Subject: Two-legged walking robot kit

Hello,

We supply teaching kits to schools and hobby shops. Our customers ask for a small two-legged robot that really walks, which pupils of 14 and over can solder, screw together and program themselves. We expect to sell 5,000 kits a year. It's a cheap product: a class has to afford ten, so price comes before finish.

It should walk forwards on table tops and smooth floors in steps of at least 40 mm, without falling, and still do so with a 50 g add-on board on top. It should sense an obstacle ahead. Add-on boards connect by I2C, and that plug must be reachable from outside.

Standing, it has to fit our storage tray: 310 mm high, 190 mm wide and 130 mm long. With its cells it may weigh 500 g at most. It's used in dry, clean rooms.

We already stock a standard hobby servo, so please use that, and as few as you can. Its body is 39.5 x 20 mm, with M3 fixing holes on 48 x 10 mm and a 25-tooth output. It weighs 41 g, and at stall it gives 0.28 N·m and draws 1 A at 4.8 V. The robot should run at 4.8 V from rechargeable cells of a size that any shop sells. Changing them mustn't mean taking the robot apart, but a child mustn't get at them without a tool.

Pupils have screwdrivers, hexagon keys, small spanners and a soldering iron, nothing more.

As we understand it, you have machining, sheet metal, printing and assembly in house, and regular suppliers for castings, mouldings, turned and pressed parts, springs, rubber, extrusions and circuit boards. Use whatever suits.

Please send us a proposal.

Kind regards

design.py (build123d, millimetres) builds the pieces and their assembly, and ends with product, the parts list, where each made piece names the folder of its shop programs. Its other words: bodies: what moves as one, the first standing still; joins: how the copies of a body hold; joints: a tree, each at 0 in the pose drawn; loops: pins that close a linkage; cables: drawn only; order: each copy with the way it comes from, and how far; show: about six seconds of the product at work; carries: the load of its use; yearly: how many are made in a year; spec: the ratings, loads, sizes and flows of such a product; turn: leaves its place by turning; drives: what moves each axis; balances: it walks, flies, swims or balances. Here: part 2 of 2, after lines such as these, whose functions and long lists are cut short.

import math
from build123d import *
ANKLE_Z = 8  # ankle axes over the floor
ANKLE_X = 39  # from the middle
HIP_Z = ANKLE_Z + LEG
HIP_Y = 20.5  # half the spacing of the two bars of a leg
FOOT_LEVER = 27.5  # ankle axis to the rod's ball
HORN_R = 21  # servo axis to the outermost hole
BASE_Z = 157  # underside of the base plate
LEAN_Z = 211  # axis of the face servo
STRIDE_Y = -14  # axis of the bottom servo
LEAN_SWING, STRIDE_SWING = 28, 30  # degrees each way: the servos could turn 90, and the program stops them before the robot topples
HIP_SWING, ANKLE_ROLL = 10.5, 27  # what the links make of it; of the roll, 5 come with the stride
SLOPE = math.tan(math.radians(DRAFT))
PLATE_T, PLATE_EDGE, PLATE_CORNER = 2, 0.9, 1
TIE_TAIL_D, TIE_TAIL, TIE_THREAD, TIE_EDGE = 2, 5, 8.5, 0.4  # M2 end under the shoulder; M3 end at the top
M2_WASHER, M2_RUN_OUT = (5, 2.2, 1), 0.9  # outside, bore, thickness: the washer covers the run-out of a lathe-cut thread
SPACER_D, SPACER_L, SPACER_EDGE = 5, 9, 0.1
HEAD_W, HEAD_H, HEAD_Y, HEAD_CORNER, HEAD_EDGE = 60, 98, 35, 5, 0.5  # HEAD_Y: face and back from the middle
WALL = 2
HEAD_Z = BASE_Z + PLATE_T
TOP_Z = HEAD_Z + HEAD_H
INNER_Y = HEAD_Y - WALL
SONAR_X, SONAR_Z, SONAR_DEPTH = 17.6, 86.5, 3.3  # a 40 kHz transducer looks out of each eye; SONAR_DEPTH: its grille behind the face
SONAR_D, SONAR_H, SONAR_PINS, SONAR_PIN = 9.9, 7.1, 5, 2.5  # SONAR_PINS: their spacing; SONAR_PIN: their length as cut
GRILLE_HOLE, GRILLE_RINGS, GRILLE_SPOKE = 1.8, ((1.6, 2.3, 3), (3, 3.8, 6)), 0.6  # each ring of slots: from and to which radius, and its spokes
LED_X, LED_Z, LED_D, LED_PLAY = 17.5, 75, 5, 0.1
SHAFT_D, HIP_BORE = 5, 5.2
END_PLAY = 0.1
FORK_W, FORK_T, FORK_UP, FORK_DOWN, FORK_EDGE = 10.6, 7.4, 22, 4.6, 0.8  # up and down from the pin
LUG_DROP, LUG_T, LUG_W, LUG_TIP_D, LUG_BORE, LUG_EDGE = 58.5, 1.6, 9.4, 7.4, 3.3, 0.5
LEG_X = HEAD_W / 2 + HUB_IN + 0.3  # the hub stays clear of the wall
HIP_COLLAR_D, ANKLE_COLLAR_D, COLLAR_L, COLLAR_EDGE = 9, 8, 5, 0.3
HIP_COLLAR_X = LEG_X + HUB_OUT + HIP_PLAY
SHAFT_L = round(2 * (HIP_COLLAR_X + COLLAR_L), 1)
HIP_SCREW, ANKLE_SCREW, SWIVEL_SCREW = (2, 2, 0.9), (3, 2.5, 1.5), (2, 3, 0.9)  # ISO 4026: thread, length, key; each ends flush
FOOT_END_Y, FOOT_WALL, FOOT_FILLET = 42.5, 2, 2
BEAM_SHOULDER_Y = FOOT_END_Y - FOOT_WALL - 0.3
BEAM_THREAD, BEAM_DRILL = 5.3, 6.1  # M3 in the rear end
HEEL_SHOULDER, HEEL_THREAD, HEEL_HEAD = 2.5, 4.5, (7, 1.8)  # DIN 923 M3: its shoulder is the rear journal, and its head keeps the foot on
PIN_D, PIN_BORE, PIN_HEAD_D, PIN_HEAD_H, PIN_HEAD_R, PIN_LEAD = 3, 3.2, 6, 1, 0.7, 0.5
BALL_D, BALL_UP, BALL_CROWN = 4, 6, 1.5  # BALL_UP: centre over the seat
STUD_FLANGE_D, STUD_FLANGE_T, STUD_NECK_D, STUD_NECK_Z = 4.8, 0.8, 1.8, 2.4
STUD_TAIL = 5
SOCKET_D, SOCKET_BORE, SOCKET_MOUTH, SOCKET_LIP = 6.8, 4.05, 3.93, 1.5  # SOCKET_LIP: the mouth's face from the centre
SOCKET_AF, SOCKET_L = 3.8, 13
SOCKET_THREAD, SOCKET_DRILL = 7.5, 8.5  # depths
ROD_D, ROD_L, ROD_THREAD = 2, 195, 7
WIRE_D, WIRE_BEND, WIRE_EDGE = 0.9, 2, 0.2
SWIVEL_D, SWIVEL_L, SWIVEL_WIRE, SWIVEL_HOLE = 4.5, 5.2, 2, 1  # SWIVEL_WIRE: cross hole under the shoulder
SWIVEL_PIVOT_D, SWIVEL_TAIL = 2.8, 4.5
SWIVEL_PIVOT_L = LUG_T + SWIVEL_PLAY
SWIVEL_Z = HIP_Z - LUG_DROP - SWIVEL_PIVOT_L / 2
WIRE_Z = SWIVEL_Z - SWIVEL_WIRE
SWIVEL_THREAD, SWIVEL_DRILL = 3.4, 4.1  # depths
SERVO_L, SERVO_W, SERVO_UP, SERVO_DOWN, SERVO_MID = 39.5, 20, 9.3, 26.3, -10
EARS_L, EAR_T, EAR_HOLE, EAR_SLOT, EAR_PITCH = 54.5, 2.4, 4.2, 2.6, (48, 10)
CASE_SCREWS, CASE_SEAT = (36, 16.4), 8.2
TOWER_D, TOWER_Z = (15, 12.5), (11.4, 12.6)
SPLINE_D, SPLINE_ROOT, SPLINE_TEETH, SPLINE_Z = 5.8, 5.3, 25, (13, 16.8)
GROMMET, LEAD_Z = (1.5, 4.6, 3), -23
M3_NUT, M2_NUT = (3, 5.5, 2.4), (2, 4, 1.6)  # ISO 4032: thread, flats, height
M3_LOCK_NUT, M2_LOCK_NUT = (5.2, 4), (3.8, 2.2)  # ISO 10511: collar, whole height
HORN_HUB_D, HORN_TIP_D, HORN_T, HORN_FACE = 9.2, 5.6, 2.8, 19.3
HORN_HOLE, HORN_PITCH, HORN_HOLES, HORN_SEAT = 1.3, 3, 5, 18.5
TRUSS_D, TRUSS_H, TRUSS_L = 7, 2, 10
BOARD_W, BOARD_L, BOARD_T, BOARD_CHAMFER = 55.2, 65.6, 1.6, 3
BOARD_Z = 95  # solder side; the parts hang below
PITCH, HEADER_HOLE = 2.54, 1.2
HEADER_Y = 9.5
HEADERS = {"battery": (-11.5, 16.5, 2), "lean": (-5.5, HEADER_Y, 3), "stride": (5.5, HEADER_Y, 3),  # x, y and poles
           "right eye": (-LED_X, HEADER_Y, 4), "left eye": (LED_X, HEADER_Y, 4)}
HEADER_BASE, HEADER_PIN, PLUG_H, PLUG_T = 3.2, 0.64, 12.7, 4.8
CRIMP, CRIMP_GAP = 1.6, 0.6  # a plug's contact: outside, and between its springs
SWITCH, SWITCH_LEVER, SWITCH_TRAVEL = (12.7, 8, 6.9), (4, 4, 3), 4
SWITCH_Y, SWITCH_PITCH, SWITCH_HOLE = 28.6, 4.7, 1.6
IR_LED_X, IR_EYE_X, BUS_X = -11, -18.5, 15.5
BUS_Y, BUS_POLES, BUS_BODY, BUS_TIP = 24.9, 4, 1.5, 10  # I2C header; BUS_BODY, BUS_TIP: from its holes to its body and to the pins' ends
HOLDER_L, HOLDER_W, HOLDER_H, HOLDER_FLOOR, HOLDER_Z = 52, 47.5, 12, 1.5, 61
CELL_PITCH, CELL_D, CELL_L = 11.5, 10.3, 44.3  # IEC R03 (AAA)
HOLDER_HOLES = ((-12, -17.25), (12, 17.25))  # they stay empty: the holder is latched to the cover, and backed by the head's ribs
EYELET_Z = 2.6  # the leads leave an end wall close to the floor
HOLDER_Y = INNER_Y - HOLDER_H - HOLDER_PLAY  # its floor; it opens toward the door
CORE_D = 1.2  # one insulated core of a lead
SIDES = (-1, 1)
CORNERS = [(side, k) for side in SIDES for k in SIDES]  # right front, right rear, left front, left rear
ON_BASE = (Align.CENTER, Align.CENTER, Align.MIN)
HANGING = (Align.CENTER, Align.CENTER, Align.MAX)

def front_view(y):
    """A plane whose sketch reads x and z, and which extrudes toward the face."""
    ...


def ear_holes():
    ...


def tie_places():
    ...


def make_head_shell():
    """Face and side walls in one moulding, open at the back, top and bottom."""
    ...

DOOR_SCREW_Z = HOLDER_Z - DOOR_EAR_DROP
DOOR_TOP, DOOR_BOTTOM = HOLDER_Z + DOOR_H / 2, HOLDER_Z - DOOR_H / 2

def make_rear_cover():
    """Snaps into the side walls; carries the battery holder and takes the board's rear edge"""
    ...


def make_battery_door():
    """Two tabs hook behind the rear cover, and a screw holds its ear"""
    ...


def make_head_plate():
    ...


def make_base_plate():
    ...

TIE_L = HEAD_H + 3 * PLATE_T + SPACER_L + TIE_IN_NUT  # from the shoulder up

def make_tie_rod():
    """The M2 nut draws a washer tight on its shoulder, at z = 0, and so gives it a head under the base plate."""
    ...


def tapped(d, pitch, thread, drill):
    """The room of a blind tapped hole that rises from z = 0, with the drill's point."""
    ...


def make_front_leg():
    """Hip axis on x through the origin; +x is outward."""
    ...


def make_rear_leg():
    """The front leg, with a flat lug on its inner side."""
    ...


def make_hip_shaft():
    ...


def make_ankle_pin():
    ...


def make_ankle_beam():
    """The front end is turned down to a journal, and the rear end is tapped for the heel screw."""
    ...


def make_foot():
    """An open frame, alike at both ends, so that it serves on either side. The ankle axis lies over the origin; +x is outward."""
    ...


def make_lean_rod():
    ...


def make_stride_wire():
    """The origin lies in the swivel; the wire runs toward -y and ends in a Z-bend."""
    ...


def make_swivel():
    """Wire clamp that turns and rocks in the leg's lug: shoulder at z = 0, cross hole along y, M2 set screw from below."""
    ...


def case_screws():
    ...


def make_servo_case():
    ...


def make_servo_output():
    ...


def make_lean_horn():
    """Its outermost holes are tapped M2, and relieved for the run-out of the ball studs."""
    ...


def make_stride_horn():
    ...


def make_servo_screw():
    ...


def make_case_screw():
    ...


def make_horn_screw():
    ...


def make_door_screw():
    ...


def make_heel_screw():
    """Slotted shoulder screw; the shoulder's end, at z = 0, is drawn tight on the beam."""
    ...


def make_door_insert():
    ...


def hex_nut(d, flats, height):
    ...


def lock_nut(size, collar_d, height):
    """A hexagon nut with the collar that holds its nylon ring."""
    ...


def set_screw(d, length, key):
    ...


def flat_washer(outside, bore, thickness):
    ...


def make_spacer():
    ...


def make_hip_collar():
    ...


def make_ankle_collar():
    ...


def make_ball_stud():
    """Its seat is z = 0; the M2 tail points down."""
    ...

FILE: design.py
def make_ball_socket():
    """The cup lies about the origin and opens to +y; the hexagon neck runs along +z. Its lip snaps over the ball with about 30 N."""
    hole = tapped(2, 0.4, SOCKET_THREAD, SOCKET_DRILL)
    with BuildPart() as socket:
        with Locations(Plane.XZ):
            Sphere(SOCKET_D / 2)
        with BuildSketch():
            RegularPolygon(SOCKET_AF / 2, 6, major_radius=False)
        extrude(amount=SOCKET_L)
        split(bisect_by=front_view(SOCKET_LIP + 0.5), keep=Keep.TOP)
        with BuildSketch():  # seat, lip and lead-in
            lip = (SOCKET_MOUTH / 2, math.sqrt(SOCKET_BORE**2 - SOCKET_MOUTH**2) / 2)
            with BuildLine():
                ThreePointArc((0, -SOCKET_BORE / 2), (SOCKET_BORE / 2, 0), lip)
                Polyline(lip, (BALL_D / 2 + 0.3, SOCKET_LIP + 0.5), (0, SOCKET_LIP + 0.5), (0, -SOCKET_BORE / 2))
            make_face()
        revolve(axis=Axis.Y, mode=Mode.SUBTRACT)
        with Locations(Location((0, 0, SOCKET_L), (180, 0, 0))):
            add(hole, mode=Mode.SUBTRACT)
    return socket.part


def make_sonar_case():
    """Open ultrasonic transducer; its grille is z = 0 and looks toward +z."""
    with BuildPart() as case:
        Cylinder(SONAR_D / 2, SONAR_H, align=HANGING)
        fillet(case.edges().group_by(Axis.Z)[-1], 0.4)
        with Locations((0, 0, -0.5)):
            Cylinder(SONAR_D / 2 - 0.6, SONAR_H / 2, align=HANGING, mode=Mode.SUBTRACT)
        for inner, outer, spokes in GRILLE_RINGS:
            with BuildSketch():
                Circle(outer)
                Circle(inner, mode=Mode.SUBTRACT)
                with PolarLocations(outer, spokes, start_angle=90):
                    Rectangle(outer, GRILLE_SPOKE, mode=Mode.SUBTRACT)
            extrude(amount=-1, mode=Mode.SUBTRACT)
        Hole(GRILLE_HOLE / 2, 1)
        with Locations((0, 0, -SONAR_H)):
            with GridLocations(SONAR_PINS, 0, 2, 1):
                Cylinder(0.35, SONAR_H / 2, align=ON_BASE, mode=Mode.SUBTRACT)
    return case.part


def make_sonar_cone():
    """The bright cone behind the grille, on its piezo disc with the two pins."""
    floor = -0.5 - SONAR_H / 2
    with BuildPart() as cone:
        with BuildSketch(Plane.XZ):
            Polygon((0, floor), (3.3, floor), (3.3, floor + 0.6), (0.8, floor + 0.6), (3.3, -1.2), (3.3, -0.9), (0, floor + 1.2), align=None)
        revolve(axis=Axis.Z)
        with Locations((0, 0, floor)):
            with GridLocations(SONAR_PINS, 0, 2, 1):
                Cylinder(0.35, SONAR_H + SONAR_PIN + floor, align=HANGING)
    return cone.part


def make_led():
    with BuildPart() as led:
        Cylinder(LED_D / 2, 8.6, align=ON_BASE)
        fillet(led.edges().group_by(Axis.Z)[-1], LED_D / 2 - 0.05)
        Cylinder(2.9, 1, align=ON_BASE)
        with GridLocations(PITCH, 0, 2, 1):
            Box(0.5, 0.5, 4, align=HANGING)
    return led.part


def make_cell():
    with BuildPart() as cell:
        Cylinder(CELL_D / 2, CELL_L - 1.2, align=ON_BASE)
        chamfer(cell.edges().filter_by(GeomType.CIRCLE), 0.4)
        Cylinder(1.85, CELL_L, align=ON_BASE)
    return cell.part


def cell_rows():
    """Across the holder: each cell's place, and the way its plus pole points."""
    return [((k - 1.5) * CELL_PITCH, 1 if k % 2 else -1) for k in range(4)]


CELL_AXIS = HOLDER_FLOOR + CELL_D / 2
CELL_PLUS = HOLDER_L / 2 - 3.1  # where a plus pole bears: inside the doorway, so that a cell lifts straight out


def make_holder_tray():
    with BuildPart() as tray:
        with BuildSketch():
            RectangleRounded(HOLDER_L, HOLDER_W, 1)
        extrude(amount=HOLDER_H)
        with Locations((0, 0, HOLDER_FLOOR)):
            Box(HOLDER_L - 3, HOLDER_W - 2.2, HOLDER_H, align=ON_BASE, mode=Mode.SUBTRACT)
            with GridLocations(0, CELL_PITCH, 1, 3):
                Box(HOLDER_L - 3, 1.2, 3, align=ON_BASE)
        with Locations((0, 0, HOLDER_FLOOR + 2)):  # room for fingers
            Box(HOLDER_L / 2, 2 * HOLDER_W, HOLDER_H, align=ON_BASE, mode=Mode.SUBTRACT)
        with Locations(*[(x, y, HOLDER_FLOOR) for x, y in HOLDER_HOLES]):
            CounterSinkHole(1.6, 2.8, counter_sink_angle=90)
        with Locations(*[Location((-HOLDER_L / 2, k * 1.5 * CELL_PITCH, EYELET_Z), (0, 90, 0)) for k in SIDES]):
            Cylinder(1, 3, mode=Mode.SUBTRACT)
    return tray.part


def make_holder_contacts():
    """Plates, studs and conical springs; two eyelets pass the end wall and take the leads."""
    seat = HOLDER_L / 2 - 1.9
    fitted = seat + CELL_PLUS - CELL_L
    coil = Helix(pitch=fitted / 3, height=fitted, radius=3.1, cone_angle=-22)
    with BuildPart() as spring:
        with BuildSketch(Plane(coil @ 0, z_dir=coil % 0)):
            Circle(0.3)
        sweep(path=coil, is_frenet=True)
    with BuildPart() as contacts:
        with Locations(*[(side * (seat + 0.2), y, CELL_AXIS) for y, way in cell_rows() for side in SIDES]):
            Box(0.4, 8.4, 9)
        with Locations((seat + 0.2, -CELL_PITCH, CELL_AXIS), (-seat - 0.2, 0, CELL_AXIS), (seat + 0.2, CELL_PITCH, CELL_AXIS)):  # links in series
            Box(0.4, CELL_PITCH, 2)
        with Locations(*[Location((way * CELL_PLUS, y, CELL_AXIS), (0, 90 * way, 0)) for y, way in cell_rows()]):
            Cylinder(1.7, seat - CELL_PLUS, align=ON_BASE)
        with Locations(*[Location((-way * (seat + 0.1), y, CELL_AXIS), (0, 90 * way, 0)) for y, way in cell_rows()]):
            add(spring.part)
        with Locations(*[Location((-seat, k * 1.5 * CELL_PITCH, EYELET_Z), (0, -90, 0)) for k in SIDES]):
            Cylinder(1, 3, align=ON_BASE)
    return contacts.part


def poles(count):
    return [(k - (count - 1) / 2) * PITCH for k in range(count)]


def header(count):
    """Polarised 2.54 mm header; it stands on z = 0."""
    with BuildPart() as part:
        Box(count * PITCH, PLUG_T, HEADER_BASE, align=ON_BASE)
        with Locations((0, -PLUG_T / 2 - 0.4, 0)):  # the key wall
            Box((count - 1) * PITCH, 0.8, 11.7, align=ON_BASE)
        with GridLocations(PITCH, 0, count, 1):
            Box(HEADER_PIN, HEADER_PIN, HEADER_BASE, align=ON_BASE, mode=Mode.SUBTRACT)
    return part.part


def make_header_pin():
    with BuildPart() as pin:
        with Locations((0, 0, -3.2)):
            Box(HEADER_PIN, HEADER_PIN, 14, align=ON_BASE)
    return pin.part


def plug(count):
    """Its crimp housing, as it sits on the header; two ribs straddle the key wall."""
    with BuildPart() as part:
        with Locations((0, 0, HEADER_BASE)):
            Box(count * PITCH + 0.4, PLUG_T, PLUG_H, align=ON_BASE)
            with Locations(*[(k * ((count - 1) * PITCH / 2 + 0.7), -PLUG_T / 2 - 0.4) for k in SIDES]):
                Box(1, 0.8, 6, align=ON_BASE)
            with GridLocations(PITCH, 0, count, 1):
                Box(CRIMP, CRIMP, PLUG_H, align=ON_BASE, mode=Mode.SUBTRACT)
    return part.part


def make_plug_contact():
    """It grips a header's pin, and takes a core at its far end."""
    with BuildPart() as contact:
        with Locations((0, 0, HEADER_BASE)):
            Box(CRIMP, CRIMP, PLUG_H, align=ON_BASE)
            Box(CRIMP_GAP, CRIMP_GAP, 8, align=ON_BASE, mode=Mode.SUBTRACT)
    return contact.part


def make_switch_body():
    """Right-angle slide switch; it stands on z = 0, and its lever points to +y."""
    with BuildPart() as body:
        Box(*SWITCH, align=ON_BASE)
        with Locations((0, SWITCH[1] / 2 - 1.5, SWITCH[2] / 2)):
            Box(SWITCH_LEVER[0] + SWITCH_TRAVEL, 3, SWITCH_LEVER[2] + 0.1, mode=Mode.SUBTRACT)
        with GridLocations(SWITCH_PITCH, 0, 3, 1):
            Box(1.2, 0.6, 3.2, align=HANGING)
    return body.part


def make_switch_lever():
    with BuildPart() as lever:
        with Locations((SWITCH_TRAVEL / 2, SWITCH[1] / 2 - 3, SWITCH[2] / 2)):
            Box(SWITCH_LEVER[0], SWITCH_LEVER[1] + 3, SWITCH_LEVER[2], align=(Align.CENTER, Align.MIN, Align.CENTER))
    return lever.part


def make_bus_header():
    """Right-angle header for an add-on board's plug; it stands on z = 0 beside its holes, and its pins point to +y."""
    with BuildPart() as part:
        with Locations((0, BUS_BODY + PITCH / 2, PITCH / 2)):
            Box(BUS_POLES * PITCH, PITCH, PITCH)
            with GridLocations(PITCH, 0, BUS_POLES, 1):
                Box(HEADER_PIN, PITCH, HEADER_PIN, mode=Mode.SUBTRACT)
    return part.part


def make_bus_pin():
    with BuildPart() as pin:
        with Locations((0, 0, (PITCH + HEADER_PIN) / 2)):
            Box(HEADER_PIN, HEADER_PIN, (PITCH + HEADER_PIN) / 2 + 3.2, align=HANGING)
        with Locations((0, -HEADER_PIN / 2, PITCH / 2)):
            Box(HEADER_PIN, BUS_TIP + HEADER_PIN / 2, HEADER_PIN, align=(Align.CENTER, Align.MIN, Align.CENTER))
    return pin.part


def make_main_board():
    """The bare board. It hangs parts down, so its +x is the robot's -x"""
    with BuildPart() as board:
        with BuildSketch() as plan:
            Rectangle(BOARD_W, BOARD_L)
            chamfer(plan.vertices().group_by(Axis.Y)[0], BOARD_CHAMFER)
            with Locations(*[(dx - x, y) for x, y, count in HEADERS.values() for dx in poles(count)]):
                Circle(HEADER_HOLE / 2, mode=Mode.SUBTRACT)
            with Locations((0, SWITCH_Y)):
                with GridLocations(SWITCH_PITCH, 0, 3, 1):
                    Circle(SWITCH_HOLE / 2, mode=Mode.SUBTRACT)
            with Locations(*[(dx - BUS_X, BUS_Y) for dx in poles(BUS_POLES)]):
                Circle(HEADER_HOLE / 2, mode=Mode.SUBTRACT)
        extrude(amount=BOARD_T)
    return board.part


# ================================================================ places
def aim(at, z_dir, x_dir=None):
    return Location(Plane(origin=at, x_dir=x_dir, z_dir=z_dir))


LEAN_AT = aim((0, -HEAD_Y, LEAN_Z), (0, -1, 0), (0, 0, -1))
STRIDE_AT = aim((0, STRIDE_Y, BASE_Z), (0, 0, -1), (0, -1, 0))
SERVOS = (LEAN_AT, STRIDE_AT)
HEAD_AT = Pos(0, 0, HEAD_Z)
BOARD_AT = HEAD_AT * aim((0, 0, BOARD_Z), (0, 0, -1), (-1, 0, 0))
HOLDER_AT = HEAD_AT * aim((0, HOLDER_Y, HOLDER_Z), (0, 1, 0), (1, 0, 0))
STUD_SEAT_Y = -FOOT_END_Y + (ANKLE_Z - STUD_FLANGE_D / 2) * SLOPE


def outward(side, x, y, z):
    """A place whose +x points out of that side of the robot."""
    return Location((side * x, y, z), (0, 0, 90 - 90 * side))


def horn_ball(side):
    return Vector(side * HORN_R, -HEAD_Y - HORN_FACE - BALL_UP, LEAN_Z)


def foot_ball(side):
    return Vector(side * (ANKLE_X + FOOT_LEVER), STUD_SEAT_Y - BALL_UP, ANKLE_Z)


def along_rod(start, end, inset=0):
    """On the line between two balls: +z toward the other ball, +y toward the studs."""
    way = (end - start).normalized()
    return aim(start + way * inset, way, Vector(0, 1, 0).cross(way))


ROD_INSET = SOCKET_L - ROD_THREAD  # the upper socket is run tight on the thread's end; the lower one sets the length by 1.4 each way, and its ball keeps it from turning
HIP_SCREW_WAYS = [Vector(0, k, 0).rotate(Axis.X, -40 * k) for side, k in CORNERS]  # down and away from the head
HIP_COLLARS = [aim((side * HIP_COLLAR_X, k * HIP_Y, HIP_Z), (side, 0, 0), way) for (side, k), way in zip(CORNERS, HIP_SCREW_WAYS)]
ANKLE_SCREW_WAYS = [(0, 0, -1), (0, 0, -1), (0, -1, 0), (0, 0, -1)]
ANKLE_COLLARS = [aim((side * (ANKLE_X + FORK_T / 2 + END_PLAY), k * HIP_Y, ANKLE_Z), (side, 0, 0), way) for (side, k), way in zip(CORNERS, ANKLE_SCREW_WAYS)]


def in_collar(place, shaft, screw):
    return place * aim((shaft / 2 + screw[1], 0, COLLAR_L / 2), (1, 0, 0))


def on_board(x, y):
    return BOARD_AT * Pos(-x, y, BOARD_T)


def header_places(count):
    return [on_board(x, y) for x, y, n in HEADERS.values() if n == count]


POLE_PLACES = [at * Pos(x, 0) for count in (2, 3, 4) for at in header_places(count) for x in poles(count)]
SONAR_PLACES = [HEAD_AT * aim((side * SONAR_X, SONAR_DEPTH - HEAD_Y, SONAR_Z), (0, -1, 0), (1, 0, 0)) for side in SIDES]

if __name__ == "__main__":
    head_shell, rear_cover, base_plate, head_plate = make_head_shell(), make_rear_cover(), make_base_plate(), make_head_plate()
    tie_rod, spacer = make_tie_rod(), make_spacer()
    front_leg, rear_leg, hip_shaft, hip_collar = make_front_leg(), make_rear_leg(), make_hip_shaft(), make_hip_collar()
    washer_m2, heel_screw, sonar_case, sonar_cone = flat_washer(*M2_WASHER), make_heel_screw(), make_sonar_case(), make_sonar_cone()
    foot, ankle_beam, ankle_pin, ankle_collar = make_foot(), make_ankle_beam(), make_ankle_pin(), make_ankle_collar()
    ball_stud, ball_socket, lean_rod, stride_wire, swivel = make_ball_stud(), make_ball_socket(), make_lean_rod(), make_stride_wire(), make_swivel()
    servo_case, servo_output, case_screw, servo_screw = make_servo_case(), make_servo_output(), make_case_screw(), make_servo_screw()
    lean_horn, stride_horn, horn_screw = make_lean_horn(), make_stride_horn(), make_horn_screw()
    nut_m3, stud_nut, nut_m2 = lock_nut(M3_NUT, *M3_LOCK_NUT), lock_nut(M2_NUT, *M2_LOCK_NUT), hex_nut(*M2_NUT)
    hip_screw, ankle_screw, swivel_screw = set_screw(*HIP_SCREW), set_screw(*ANKLE_SCREW), set_screw(*SWIVEL_SCREW)
    main_board, switch_body, switch_lever, led = make_main_board(), make_switch_body(), make_switch_lever(), make_led()
    header_2, header_3, header_4, header_pin = header(2), header(3), header(4), make_header_pin()
    plug_2, plug_3, plug_4, plug_contact = plug(2), plug(3), plug(4), make_plug_contact()
    bus_header, bus_pin = make_bus_header(), make_bus_pin()
    holder_tray, holder_contacts, cell = make_holder_tray(), make_holder_contacts(), make_cell()
    battery_door, door_screw, door_insert = make_battery_door(), make_door_screw(), make_door_insert()
    assembly = Compound(children=[
        HEAD_AT * head_shell,  # Head shell-1
        HEAD_AT * rear_cover,  # Rear cover-1
        Pos(0, 0, BASE_Z) * base_plate,  # Base plate-1
        *[Pos(0, 0, z) * head_plate for z in (TOP_Z, TOP_Z + PLATE_T + SPACER_L)],  # Head plate
        *[Pos(x, y, BASE_Z) * tie_rod for x, y in tie_places()],  # Tie rod
        *[Pos(x, y, BASE_Z - M2_WASHER[2]) * washer_m2 for x, y in tie_places()],  # Tie washer
        *[Pos(x, y, BASE_Z - M2_WASHER[2] - M2_NUT[2]) * nut_m2 for x, y in tie_places()],  # Tie nut
        *[Pos(x, y, TOP_Z + PLATE_T) * spacer for x, y in tie_places()],  # Spacer
        *[Pos(x, y, TOP_Z + 2 * PLATE_T + SPACER_L) * nut_m3 for x, y in tie_places()],  # Top nut
        *[at * servo_case for at in SERVOS],  # Servo case
        *[at * servo_output for at in SERVOS],  # Servo output
        *[at * Pos(x, y, CASE_SEAT) * case_screw for at in SERVOS for x, y in case_screws()],  # Servo case screw
        *[at * Pos(x, y, EAR_T) * servo_screw for at in SERVOS for x, y in ear_holes()],  # Servo screw
        *[at * Pos(x, y, -WALL) * Rot(180, 0, 30) * nut_m3 for at in SERVOS for x, y in ear_holes()],  # Servo nut
        LEAN_AT * lean_horn,  # Lean horn-1
        STRIDE_AT * stride_horn,  # Stride horn-1
        *[at * Pos(0, 0, HORN_SEAT) * horn_screw for at in SERVOS],  # Horn screw
        *[HEAD_AT * aim((side * LED_X, 1 - INNER_Y, LED_Z), (0, -1, 0), (1, 0, 0)) * led for side in SIDES],  # LED
        *[at * sonar_case for at in SONAR_PLACES],  # Sonar case
        *[at * sonar_cone for at in SONAR_PLACES],  # Sonar cone
        *[aim((-SHAFT_L / 2, k * HIP_Y, HIP_Z), (1, 0, 0)) * hip_shaft for k in SIDES],  # Hip shaft
        *[outward(side, LEG_X, -HIP_Y, HIP_Z) * front_leg for side in SIDES],  # Front leg
        *[outward(side, LEG_X, HIP_Y, HIP_Z) * rear_leg for side in SIDES],  # Rear leg
        *[at * hip_collar for at in HIP_COLLARS],  # Hip collar
        *[in_collar(at, SHAFT_D, HIP_SCREW) * hip_screw for at in HIP_COLLARS],  # Hip set screw
        *[Pos(side * ANKLE_X, 0, ANKLE_Z) * ankle_beam for side in SIDES],  # Ankle beam
        *[aim((side * (ANKLE_X - FORK_T / 2 - END_PLAY), k * HIP_Y, ANKLE_Z), (-side, 0, 0)) * ankle_pin for side, k in CORNERS],  # Ankle pin
        *[at * ankle_collar for at in ANKLE_COLLARS],  # Ankle collar
        *[in_collar(at, PIN_D, ANKLE_SCREW) * ankle_screw for at in ANKLE_COLLARS],  # Ankle set screw
        *[outward(side, ANKLE_X, 0, 0) * foot for side in SIDES],  # Foot
        *[aim((side * ANKLE_X, BEAM_SHOULDER_Y, ANKLE_Z), (0, 1, 0)) * heel_screw for side in SIDES],  # Heel screw
        *[aim(ball(side) + (0, BALL_UP, 0), (0, -1, 0)) * ball_stud for ball in (horn_ball, foot_ball) for side in SIDES],  # Ball stud
        *[aim(foot_ball(side) + (0, BALL_UP + FOOT_WALL + 0.04, 0), (0, 1, 0), (1, 0, 0)) * stud_nut for side in SIDES],  # Stud nut
        *[along_rod(a(side), b(side)) * ball_socket for a, b in ((horn_ball, foot_ball), (foot_ball, horn_ball)) for side in SIDES],  # Ball socket
        *[along_rod(horn_ball(side), foot_ball(side), ROD_INSET) * lean_rod for side in SIDES],  # Lean rod
        *[Pos(side * HORN_R, HIP_Y, SWIVEL_Z) * swivel for side in SIDES],  # Swivel
        *[Pos(side * HORN_R, HIP_Y, SWIVEL_Z + SWIVEL_PIVOT_L) * washer_m2 for side in SIDES],  # Swivel washer
        *[Pos(side * HORN_R, HIP_Y, SWIVEL_Z + SWIVEL_PIVOT_L + M2_WASHER[2]) * nut_m2 for side in SIDES],  # Swivel nut
        *[aim((side * HORN_R, HIP_Y, WIRE_Z - WIRE_D / 2 - SWIVEL_SCREW[1]), (0, 0, -1)) * swivel_screw for side in SIDES],  # Swivel set screw
        *[Pos(side * HORN_R, HIP_Y, WIRE_Z) * stride_wire for side in SIDES],  # Stride wire
        BOARD_AT * main_board,  # Main board-1
        on_board(0, SWITCH_Y) * switch_body,  # Switch body-1
        on_board(0, SWITCH_Y) * switch_lever,  # Switch lever-1
        on_board(BUS_X, BUS_Y) * bus_header,  # Bus header-1
        *[on_board(BUS_X, BUS_Y) * Pos(x, 0) * bus_pin for x in poles(BUS_POLES)],  # Bus pin
        *[at * header_2 for at in header_places(2)],  # Battery header
        *[at * header_3 for at in header_places(3)],  # Servo header
        *[at * header_4 for at in header_places(4)],  # Eye header
        *[at * plug_2 for at in header_places(2)],  # Battery plug
        *[at * plug_3 for at in header_places(3)],  # Servo plug
        *[at * plug_4 for at in header_places(4)],  # Eye plug
        *[at * header_pin for at in POLE_PLACES],  # Header pin
        *[at * plug_contact for at in POLE_PLACES],  # Plug contact
        HOLDER_AT * holder_tray,  # Battery holder-1
        HOLDER_AT * holder_contacts,  # Battery contacts-1
        HEAD_AT * battery_door,  # Battery door-1
        HEAD_AT * aim((0, INNER_Y, DOOR_SCREW_Z), (0, 1, 0)) * door_insert,  # Door insert-1
        HEAD_AT * aim((0, HEAD_Y, DOOR_SCREW_Z), (0, 1, 0)) * door_screw,  # Door screw-1
        *[HOLDER_AT * aim((way * (CELL_PLUS - CELL_L), y, CELL_AXIS), (way, 0, 0)) * cell for y, way in cell_rows()],  # Cell
    ])


# ================================================================ product
def copies(name, *numbers):
    return [f"{name}-{n}" for n in numbers]


def thread(male, d, pitch, start, end):
    return {"male": male, "d": d, "pitch": pitch, "from": list(start), "to": list(end)}


def made(folder, material, finish, *threads, **more):
    return {"folder": folder, "material": material, "finish": finish, **({"threads": list(threads)} if threads else {}), **more}


def bought(name, material, finish, grams, *threads, **more):
    return {"bought": name, "material": material, "finish": finish, "grams": grams, **({"threads": list(threads)} if threads else {}), **more}


def lead(colour, *points):
    """One core inside the head, through (place, direction) pairs; heights as in the head."""
    return {"d": CORE_D, "finish": f"{colour} plastic", "through": [["head", [x, y, HEAD_Z + z], list(way)] for (x, y, z), way in points]}


BLACK = "#2c2c3a plastic"
SERVO = "hobby servo standard 41 g, plastic gears, 0.28 N m at 4.8 V, 1 A stall"
HOLDER = "battery holder 4 x AAA, 52 x 47.5 x 12, leads, 4.8 V"
POWER_SWITCH = "slide switch SPDT 3 A, 12.7 x 6.9, 4 mm travel, right angle"
HEADER, PLUG = "polarised pin header, 2.54 mm pitch, 4 A", "keyed crimp plug, 2.54 mm pitch, 4 A"
BUS_HEADER = "pin header, 4 poles, 2.54 mm pitch, right angle"
SONAR = "ultrasonic transducer 40 kHz, open type, 10 x 7, 20 V, sends and receives"
WASHER = bought("thick flat washer 2.2 x 5 x 1, steel", "steel", "zinc steel", 0.12)
CONNECTORS = [("Battery", 1, (1, 2)), ("Servo", 1, (3, 4, 5)), ("Servo", 2, (6, 7, 8)), ("Eye", 1, (9, 10, 11, 12)), ("Eye", 2, (13, 14, 15, 16))]  # kind, copy, poles
UP, DOWN, AHEAD, BACK, ACROSS = (0, 0, 1), (0, 0, -1), (0, -1, 0), (0, 1, 0), (1, 0, 0)
PLUG_Z = BOARD_Z - BOARD_T - HEADER_BASE - PLUG_H  # where the cores enter their plugs
# Degrees at the servos. The slanted rods roll a foot less when it stands ahead, so the weight comes onto it at a larger lean, which eases off as the body passes over it.
# With the legs' give the robot stands on one foot from lean 22 to 37 (that foot ahead) and from 15 to 30 (behind); a step is 50 long.
STRIDE, LEAN_AHEAD, LEAN_LEVEL, LEAN_BEHIND = 22, 24, 21, 18
GAIT = [(LEAN_LEVEL, 0, 0.5), (LEAN_BEHIND, -STRIDE, 0.5), (-LEAN_AHEAD, -STRIDE, 1.2), (-LEAN_BEHIND, STRIDE, 1.3),  # two steps forward: lean, stride, seconds
        (LEAN_AHEAD, STRIDE, 1.2), (LEAN_LEVEL, 0, 0.4), (0, 0, 0.5)]
LEAD_OUT = SERVO_MID + SERVO_L / 2 + GROMMET[0]
FOLD = 6 * CORE_D  # across a bend of a lead; every lead has slack enough for the board to be plugged outside the head


def pole(name, n):
    x, y, count = HEADERS[name]
    return x + poles(count)[n]


def into_plug(name, n, z):
    """The last, rising stretch of a core, from the height z."""
    return [((pole(name, n), HEADERS[name][1], height), UP) for height in (z, PLUG_Z)]


def folded(name, n):
    """The slack of a servo lead lies folded behind the face servo."""
    x, high, low = pole(name, n), 65, 42
    return [((x, HEADER_Y - 2 * FOLD, high), UP), ((x, HEADER_Y - 1.5 * FOLD, high + FOLD / 2), BACK), ((x, HEADER_Y - FOLD, high), DOWN),
            ((x, HEADER_Y - FOLD, low), DOWN), ((x, HEADER_Y - FOLD / 2, low - FOLD / 2), BACK), *into_plug(name, n, low)]

def servo_leads():
    cores, rise = [], HEADER_Y - 2 * FOLD
    for n, colour in enumerate(("brown", "red", "orange")):
        x, y, z = (n - 1) * (CORE_D + 0.2), -HEAD_Y - LEAD_Z, LEAN_Z - HEAD_Z - LEAD_OUT
        cores.append(lead(colour, ((x, y, z), DOWN), ((x, y, z - FOLD), DOWN), ((x, (y + rise) / 2, z - 1.5 * FOLD), BACK), ((x, rise, z - FOLD), UP), *folded("lean", n)))
        start, turn, over = STRIDE_Y - LEAD_OUT, -PLATE_T - LEAD_Z, x + HEADERS["stride"][0]
        cores.append(lead(colour, ((x, start, turn), AHEAD), ((x, start - 4.2, turn + 4.2), UP), ((x, start, turn + 8.4), BACK), ((over, y, turn + 8.4), BACK),
                          ((over, rise, turn + 8.4 + FOLD), UP), *folded("stride", n)))
    return cores


def eye_leads():
    """Of a plug's four poles the inner two go to the LED, and the outer two to the transducer; the slack hangs beside the servos."""
    cores, drop, low, tips = [], -14, 28, SONAR_DEPTH - HEAD_Y + SONAR_H + SONAR_PIN
    for side, name in zip(SIDES, ("right eye", "left eye")):
        for n, colour in enumerate(("yellow", "red", "black", "blue")):
            x, pin = pole(name, n), side * SONAR_X + (n / 3 - 0.5) * SONAR_PINS
            start = [((x, 5 - INNER_Y, LED_Z), BACK)] if n in (1, 2) else [((pin, tips, SONAR_Z), BACK), ((pin, tips + FOLD / 2, SONAR_Z - FOLD / 2), DOWN)]
            cores.append(lead(colour, *start, ((x, drop, 62), DOWN), ((x, drop, low), DOWN), ((x, (drop + HEADER_Y) / 2, low - (HEADER_Y - drop) / 2), BACK), *into_plug(name, n, low)))
    return cores


def battery_leads():
    """Each hangs in a loop, so that the cover comes off far enough to reach the plug."""
    cores, x, y = [], -HOLDER_L / 2 - 0.9, HOLDER_Y + EYELET_Z
    for n, (colour, k, drop_x, drop_y, low) in enumerate((("black", -1, -24, 13.5, 22), ("red", 1, -22, 14, 36))):
        z, up_x, up_y = HOLDER_Z + k * 1.5 * CELL_PITCH, pole("battery", n), HEADERS["battery"][1]
        cores.append(lead(colour, ((x, y, z), AHEAD), ((x, HOLDER_Y, z), AHEAD), ((drop_x, drop_y, z - 8), DOWN), ((drop_x, drop_y, low), DOWN),
                          (((drop_x + up_x) / 2, drop_y, low - (up_x - drop_x) / 2), ACROSS), *into_plug("battery", n, low)))
    return cores


bodies = {
    "head": ["Head shell-1"],  # the hip shafts with their collars count as fast, though they may turn in the walls
    "lean horn": ["Servo output-1", "Lean horn-1", "Horn screw-1", "Ball stud-1", "Ball stud-2"],
    "stride horn": ["Servo output-2", "Stride horn-1", "Horn screw-2"],
    "switch lever": ["Switch lever-1"],
}
joints = [
    {"name": "lean", "type": "hinge", "on": "head", "moves": "lean horn", "at": [0, -HEAD_Y - TOWER_Z[1], LEAN_Z], "axis": BACK, "range": [-LEAN_SWING, LEAN_SWING]},
    {"name": "stride", "type": "hinge", "on": "head", "moves": "stride horn", "at": [0, STRIDE_Y, BASE_Z - TOWER_Z[1]], "axis": UP, "range": [-STRIDE_SWING, STRIDE_SWING]},
    {"name": "power", "type": "slide", "on": "head", "moves": "switch lever", "at": [0, INNER_Y, HEAD_Z + BOARD_Z - BOARD_T - SWITCH[2] / 2], "axis": ACROSS, "range": [0, SWITCH_TRAVEL],
     "holds_by": ["Switch lever-1", "Switch body-1"]},
]
loops, limb_steps, foot_steps = [], [], []
for n, (side, hand) in enumerate(zip(SIDES, ("right", "left")), 1):
    front, rear = 2 * n - 1, 2 * n
    out, inward, x = [side, 0, 0], [-side, 0, 0], side * ANKLE_X
    bodies |= {  # each ankle pin counts to its leg, though it may turn in the fork
        f"{hand} rear leg": [f"Rear leg-{n}", f"Ankle pin-{rear}", f"Ankle collar-{rear}", f"Ankle set screw-{rear}"],
        f"{hand} front leg": [f"Front leg-{n}", f"Ankle pin-{front}", f"Ankle collar-{front}", f"Ankle set screw-{front}"],
        f"{hand} beam": [f"Ankle beam-{n}", f"Heel screw-{n}"],
        f"{hand} foot": [f"Foot-{n}", f"Ball stud-{n + 2}", f"Stud nut-{n}"],
        f"{hand} rod": [f"Lean rod-{n}", *copies("Ball socket", n, n + 2)],
        f"{hand} wire": [f"Swivel-{n}", f"Swivel washer-{n}", f"Swivel nut-{n}", f"Swivel set screw-{n}", f"Stride wire-{n}"],
    }
    joints += [
        {"name": f"{hand} rear hip", "type": "hinge", "on": "head", "moves": f"{hand} rear leg", "at": [side * LEG_X, HIP_Y, HIP_Z], "axis": ACROSS, "range": [-HIP_SWING, HIP_SWING]},
        {"name": f"{hand} front hip", "type": "hinge", "on": "head", "moves": f"{hand} front leg", "at": [side * LEG_X, -HIP_Y, HIP_Z], "axis": ACROSS, "range": [-HIP_SWING, HIP_SWING]},
        {"name": f"{hand} ankle pitch", "type": "hinge", "on": f"{hand} rear leg", "moves": f"{hand} beam", "at": [x, HIP_Y, ANKLE_Z], "axis": ACROSS, "range": [-HIP_SWING, HIP_SWING]},
        {"name": f"{hand} ankle roll", "type": "hinge", "on": f"{hand} beam", "moves": f"{hand} foot", "at": [x, FOOT_WALL / 2 - FOOT_END_Y, ANKLE_Z], "axis": BACK, "range": [-ANKLE_ROLL, ANKLE_ROLL]},
        {"name": f"{hand} rod end", "type": "ball", "on": "lean horn", "moves": f"{hand} rod", "at": list(horn_ball(side)), "axis": list((foot_ball(side) - horn_ball(side)).normalized())},
        # the swivel turns and rocks in the play of its lug, and so acts as a ball
        {"name": f"{hand} swivel", "type": "ball", "on": f"{hand} rear leg", "moves": f"{hand} wire", "at": [side * HORN_R, HIP_Y, HIP_Z - LUG_DROP], "axis": UP},
    ]
    loops += [
        {"between": [f"{hand} front leg", f"{hand} beam"], "at": [x, -HIP_Y, ANKLE_Z], "axis": ACROSS},
        {"between": [f"{hand} rod", f"{hand} foot"], "type": "ball", "at": list(foot_ball(side)), "axis": BACK},
        {"between": [f"{hand} wire", "stride horn"], "type": "ball", "at": [side * HORN_R, STRIDE_Y, BASE_Z - HORN_FACE + HORN_T / 2], "axis": UP},  # a Z-bend, loose in its hole
    ]
    limb_steps += [
        {"group": f"{hand} rear leg", "steps": [{"put": [f"Rear leg-{n}"]}, {"put": [f"Swivel-{n}"], "from": DOWN, "travel": 12},
                                                {"put": [f"Swivel washer-{n}"], "from": UP, "travel": 8}, {"put": [f"Swivel nut-{n}"], "from": UP, "travel": 8}]},
        {"put": [f"@{hand} rear leg"], "from": out, "travel": 30},
        {"put": [f"Front leg-{n}"], "from": out, "travel": 20},
        {"put": copies("Hip collar", front, rear), "from": out, "travel": 10},
        *[{"put": [f"Hip set screw-{k}"], "from": list(HIP_SCREW_WAYS[k - 1]), "travel": 6} for k in (front, rear)],
        {"put": [f"Stride wire-{n}"], "in_place": "threaded"},  # hooked into the horn, then the leg is swung forward over its tail
        {"put": [f"Swivel set screw-{n}"], "from": DOWN, "travel": 6},
        {"put": [f"Ankle beam-{n}"], "from": DOWN, "travel": 15},
        {"put": copies("Ankle pin", front, rear), "from": inward, "travel": 18},
        {"put": copies("Ankle collar", front, rear), "from": out, "travel": 10},
        *[{"put": [f"Ankle set screw-{k}"], "from": ANKLE_SCREW_WAYS[k - 1], "travel": 6} for k in (front, rear)],
    ]
    foot_steps += [
        {"group": f"{hand} foot", "steps": [{"put": [f"Foot-{n}"]}, {"put": [f"Ball stud-{n + 2}"], "from": AHEAD, "travel": 10}, {"put": [f"Stud nut-{n}"], "from": BACK, "travel": 8}]},
        {"put": [f"@{hand} foot"], "turn": {"at": [x, FOOT_WALL / 2 - FOOT_END_Y, ANKLE_Z], "axis": ACROSS, "angle": -5}, "path": [[0, -5, 0.4], [0, 0, -25]]},
        {"put": [f"Heel screw-{n}"], "from": BACK, "travel": 15},
        {"group": f"{hand} rod", "steps": [{"put": [f"Lean rod-{n}"]},
                                           {"put": [f"Ball socket-{n}"], "from": list((horn_ball(side) - foot_ball(side)).normalized()), "travel": 12},
                                           {"put": [f"Ball socket-{n + 2}"], "from": list((foot_ball(side) - horn_ball(side)).normalized()), "travel": 12}]},
        {"put": [f"@{hand} rod"], "from": AHEAD, "travel": 15},
    ]
tie_steps = [step for n in range(1, len(CORNERS) + 1) for step in (  # the nut is run tight on the bench, with the rod in a chuck
    {"group": f"tie {n}", "steps": [{"put": [f"Tie rod-{n}"]}, {"put": [f"Tie washer-{n}"], "from": DOWN, "travel": 8}, {"put": [f"Tie nut-{n}"], "from": DOWN, "travel": 8}]},
    {"put": [f"@tie {n}"], "from": DOWN, "travel": 125})]

product = {
    "name": "Two-legged walking robot kit",
    "yearly": 5000,
    "pieces": {
        "Head shell": made("head_shell", "ABS", BLACK),
        "Rear cover": made("rear_cover", "ABS", BLACK),
        "Battery door": made("battery_door", "ABS", BLACK),
        "Base plate": made("base_plate", "ABS", BLACK),
        "Head plate": made("head_plate", "ABS", BLACK),
        "Front leg": made("front_leg", "ABS", BLACK),
        "Rear leg": made("rear_leg", "ABS", BLACK),
        "Foot": made("foot", "ABS", BLACK),
        "Ankle beam": made("ankle_beam", "mild steel S235", "nickel", thread(False, 3, 0.5, (0, BEAM_SHOULDER_Y, 0), (0, BEAM_SHOULDER_Y - BEAM_THREAD, 0))),
        "Tie rod": made("tie_rod", "mild steel S235", "nickel", thread(True, 3, 0.5, (0, 0, TIE_L), (0, 0, TIE_L - TIE_THREAD)),
                        thread(True, 2, 0.4, (0, 0, -TIE_TAIL), (0, 0, -M2_RUN_OUT))),
        "Ankle pin": made("ankle_pin", "cold-heading steel C10C", "zinc steel"),
        "Hip shaft": made("hip_shaft", "stainless steel 304", "stainless steel"),
        "Swivel": made("swivel", "free-cutting steel 11SMnPb30", "nickel", thread(True, 2, 0.4, (0, 0, SWIVEL_PIVOT_L + SWIVEL_TAIL), (0, 0, SWIVEL_PIVOT_L + M2_RUN_OUT)),
                       thread(False, 2, 0.4, (0, 0, -SWIVEL_L), (0, 0, SWIVEL_THREAD - SWIVEL_L))),
        "Lean rod": made("lean_rod", "stainless steel 304", "stainless steel", thread(True, 2, 0.4, (0, 0, 0), (0, 0, ROD_THREAD)), thread(True, 2, 0.4, (0, 0, ROD_L), (0, 0, ROD_L - ROD_THREAD))),
        "Stride wire": made("stride_wire", "stainless spring steel 301", "stainless steel", flexible=True),
        "Main board": made("main_board", "FR4", "green"),
        "Servo case": bought(SERVO, "ABS", "#24242e plastic", 38),
        "Servo output": bought(SERVO, "PA6", "white plastic", 1, thread(False, 2.5, 0.45, (0, 0, SPLINE_Z[1]), (0, 0, SPLINE_Z[1] - 7.5))),
        "Servo case screw": bought(SERVO, "steel", "nickel", 0.5),
        "Lean horn": bought("servo horn, double arm 48 mm, 25 teeth, tips tapped M2", "PA6", "white plastic", 1.2,
                            *[thread(False, 2, 0.4, (0, k * HORN_R, HORN_FACE - M2_RUN_OUT), (0, k * HORN_R, HORN_FACE - HORN_T)) for k in SIDES]),
        "Stride horn": bought("servo horn, double arm 48 mm, 25 teeth, tips drilled 1.7", "PA6", "white plastic", 1.2),
        "Ball stud": bought("ball stud M2 x 5, ball 4, for a model ball link", "brass C360", "nickel", 0.55, thread(True, 2, 0.4, (0, 0, -STUD_TAIL), (0, 0, -M2_RUN_OUT))),
        "Ball socket": bought("snap-on socket M2 of a model ball link, ball 4", "PA6", BLACK, 0.22, thread(False, 2, 0.4, (0, 0, SOCKET_L), (0, 0, SOCKET_L - SOCKET_THREAD))),
        "Hip collar": bought("set collar 5.1 x 9 x 5, tapped M2", "brass C360", "nickel", 1.75, thread(False, 2, 0.4, (HIP_COLLAR_D / 2, 0, COLLAR_L / 2), (SHAFT_D / 2, 0, COLLAR_L / 2))),
        "Ankle collar": bought("set collar 3.1 x 8 x 5, tapped M3", "brass C360", "brass", 1.65, thread(False, 3, 0.5, (ANKLE_COLLAR_D / 2, 0, COLLAR_L / 2), (PIN_D / 2, 0, COLLAR_L / 2))),
        "Spacer": bought("spacer sleeve 3.2 x 5 x 9", "brass C360", "nickel", 0.9),
        "Heel screw": bought("slotted shoulder screw DIN 923 M3, shoulder 4 x 2.5", "steel", "nickel", 1, thread(True, 3, 0.5, (0, 0, -HEEL_THREAD), (0, 0, 0))),
        "Horn screw": {"bought": "ISO7045 M2.5x8", "finish": "blackened steel"},
        "Servo screw": bought("truss head screw M3 x 10, cross recess, nickel plated", "steel", "nickel", 0.9, thread(True, 3, 0.5, (0, 0, 0), (0, 0, -TRUSS_L))),
        "Servo nut": {"bought": "ISO10511 M3"},
        "Top nut": {"bought": "ISO10511 M3"},
        "Tie nut": {"bought": "ISO4032 M2"},
        "Tie washer": WASHER,
        "Stud nut": {"bought": "ISO10511 M2"},
        "Swivel nut": {"bought": "ISO4032 M2"},
        "Swivel washer": WASHER,
        "Hip set screw": {"bought": "ISO4026 M2x2", "finish": "blackened steel"},
        "Ankle set screw": {"bought": "ISO4026 M3x2.5", "finish": "blackened steel"},
        "Swivel set screw": {"bought": "ISO4026 M2x3", "finish": "blackened steel"},
        "LED": {"bought": "LED 5", "finish": "#b0202a plastic"},
        "Sonar case": bought(SONAR, "ABS", "#24242e plastic", 0.45),
        "Sonar cone": bought(SONAR, "aluminium 5052-H32", "aluminium", 0.2),
        "Switch body": bought(POWER_SWITCH, "steel", "zinc steel", 1.5),
        "Switch lever": bought(POWER_SWITCH, "acetal (POM)", "black plastic", 0.3),
        "Battery header": bought(HEADER, "PA6", "white plastic", 0.12),
        "Servo header": bought(HEADER, "PA6", "white plastic", 0.18),
        "Eye header": bought(HEADER, "PA6", "white plastic", 0.24),
        "Header pin": bought(HEADER, "brass C260", "tin", 0.05),
        "Bus header": bought(BUS_HEADER, "PA6", "black plastic", 0.07),
        "Bus pin": bought(BUS_HEADER, "brass C260", "tin", 0.05),
        "Battery plug": bought(PLUG, "PA6", "white plastic", 0.3),
        "Servo plug": bought(PLUG, "PA6", "black plastic", 0.45),
        "Eye plug": bought(PLUG, "PA6", "white plastic", 0.6),
        "Plug contact": bought(PLUG, "phosphor bronze", "tin", 0.08),
        "Battery holder": bought(HOLDER, "PP", "black plastic", 8.6),
        "Battery contacts": bought(HOLDER, "spring steel", "nickel", 1.5, flexible=True),
        "Door insert": {"bought": "INSERT M3x4"},
        "Door screw": {"bought": "ISO7045 M3x6", "finish": "blackened steel"},
        "Cell": {"bought": "CELL AAA"},  # nickel-metal hydride, 1.2 V
    },
    "bodies": bodies,
    "joins": [
        ["Rear cover-1", "Head shell-1", "snap"],  # for the board and its plugs: draw the two rear tie rods, and press the barbs in through the side windows
        ["Battery holder-1", "Rear cover-1", "snap"],
        *[[name, "Head shell-1", "glue"] for name in copies("LED", 1, 2) + copies("Sonar case", 1, 2)],  # in their seats
        ["Door insert-1", "Rear cover-1", "press"],  # its knurl is melted in
        ["Switch body-1", "Main board-1", "solder"],
        *[[f"Header pin-{n}", "Main board-1", "solder"] for n in range(1, len(POLE_PLACES) + 1)],
        *[[f"Bus pin-{n}", "Main board-1", "solder"] for n in range(1, BUS_POLES + 1)],
        *[[f"Plug contact-{n}", f"Header pin-{n}", "press"] for n in range(1, len(POLE_PLACES) + 1)],  # sprung contacts that pull off by hand
    ],
    "joints": joints,
    "loops": loops,
    "drives": [{"joint": name, "by": [f"Servo case-{n}", f"Servo output-{n}"], "rated": 0.14, "peak": 0.28, "speed": 330, "brake": False} for n, name in enumerate(("lean", "stride"), 1)],
    "balances": True,
    # Supply: four AAA cells, 4.8 V (NiMH) to 6.4 V (fresh alkaline), 2 to 2.6 A with both servos stalled, by the red and black lead to J1 (4 A),
    # then through the resettable fuse F1 (holds 2 A) and the slide switch SW1 (3 A), which stops everything.
    # Servo rail, the cells' voltage, 1 A for each servo at stall: lean servo on J2, stride servo on J3, each by a three-core lead; pulses from the controller's PB1 and PB2.
    # Each servo holds its own driver and its potentiometer; there are no brakes.
    # Logic rail, 3.3 V, 50 mA, from the regulator U3 (100 mA) behind a Schottky diode and a reservoir: controller, beeper, infrared link, I2C header J4, programming header J5.
    # Eyes, each by a four-core lead: the right LED D3 (PB0) with the sender on J6 (PD4 against PD5), the left LED D4 (PC3) with the receiver on J7 (through Q1 to the comparator).
    "cables": servo_leads() + eye_leads() + battery_leads(),
    "order": [
        {"put": ["Head shell-1"]},
        {"put": copies("LED", 1, 2), "from": BACK, "travel": 80},
        *[{"put": [f"Sonar case-{n}", f"Sonar cone-{n}"], "from": BACK, "travel": 80} for n in (1, 2)],
        {"put": ["Servo case-1", "Servo output-1", *copies("Servo case screw", 1, 2, 3, 4)], "from": AHEAD, "travel": 35},
        {"put": copies("Servo nut", 1, 2, 3, 4), "from": BACK, "travel": 75},
        {"put": copies("Servo screw", 1, 2, 3, 4), "from": AHEAD, "travel": 20},
        {"group": "base", "steps": [
            {"put": ["Base plate-1"]},
            {"put": ["Servo case-2", "Servo output-2", *copies("Servo case screw", 5, 6, 7, 8)], "from": DOWN, "travel": 35},
            {"put": copies("Servo nut", 5, 6, 7, 8), "from": UP, "travel": 30},
            {"put": copies("Servo screw", 5, 6, 7, 8), "from": DOWN, "travel": 20},
            {"put": ["Stride horn-1"], "from": DOWN, "travel": 10},
            {"put": ["Horn screw-2"], "from": DOWN, "travel": 12}]},
        {"put": ["@base"], "from": DOWN, "travel": 35},
        {"put": copies("Hip shaft", 1, 2), "from": ACROSS, "travel": 80},
        {"group": "board", "steps": [
            {"put": ["Main board-1"]},
            {"put": ["Switch body-1", "Switch lever-1"], "from": DOWN, "travel": 10},
            {"put": ["Bus header-1", *copies("Bus pin", 1, 2, 3, 4)], "from": DOWN, "travel": 10},
            *[{"put": [f"{kind} header-{n}", *copies("Header pin", *pins)], "from": DOWN, "travel": 10} for kind, n, pins in CONNECTORS],
            *[{"put": [f"{kind} plug-{n}", *copies("Plug contact", *pins)], "from": DOWN, "travel": 12} for kind, n, pins in CONNECTORS[1:]]]},  # in the open, on their slack
        {"put": ["@board"], "from": BACK, "travel": 75},
        {"group": "back", "steps": [
            {"put": ["Rear cover-1"]},
            {"put": ["Door insert-1"], "from": BACK, "travel": 10},
            {"put": ["Battery holder-1", "Battery contacts-1"], "from": AHEAD, "travel": 15}]},
        {"put": ["Battery plug-1", *copies("Plug contact", 1, 2)], "path": [[0, 0, -12], [0, 25, 0]]},  # just inside the opening; the upper guides take the push
        {"put": ["@back"], "from": BACK, "travel": 30},
        *tie_steps,
        {"put": ["Head plate-1"], "from": UP, "travel": 25},
        {"put": copies("Spacer", 1, 2, 3, 4), "from": UP, "travel": 20},
        {"put": ["Head plate-2"], "from": UP, "travel": 10},
        {"put": copies("Top nut", 1, 2, 3, 4), "from": UP, "travel": 10},
        {"group": "lean horn", "steps": [{"put": ["Lean horn-1"]}, {"put": copies("Ball stud", 1, 2), "from": AHEAD, "travel": 10}]},
        {"put": ["@lean horn"], "from": AHEAD, "travel": 12},
        {"put": ["Horn screw-1"], "from": AHEAD, "travel": 12},
        *limb_steps,
        *foot_steps,
        *[{"put": [f"Cell-{n}"], "path": [[-0.5 * way, 0, 0], [0, 20, 0]]} for n, (row, way) in enumerate(cell_rows(), 1)],
        {"put": ["Battery door-1"], "turn": {"at": [0, HEAD_Y, HEAD_Z + DOOR_TOP], "axis": ACROSS, "angle": 8}, "path": [[0, 0.2, -1.4], [0, 15, 0]]},
        {"put": ["Door screw-1"], "from": BACK, "travel": 12},
    ],
    "show": [
        {"move": {"power": SWITCH_TRAVEL}, "seconds": 0.3},
        {"light": True, "seconds": 0.3},
        *[{"move": {"lean": lean, "stride": stride}, "seconds": seconds} for lean, stride, seconds in GAIT],
    ],
    "carries": [{"on": ["Head plate-2"], "newtons": 0.5}],  # an add-on board
    "spec": {"size": [171, 114, 275], "grams": 410, "volts": 4.8,
             "loads": [{"joint": name, "newton_metres": 0.28} for name in ("lean", "stride")]},  # a servo at stall
}
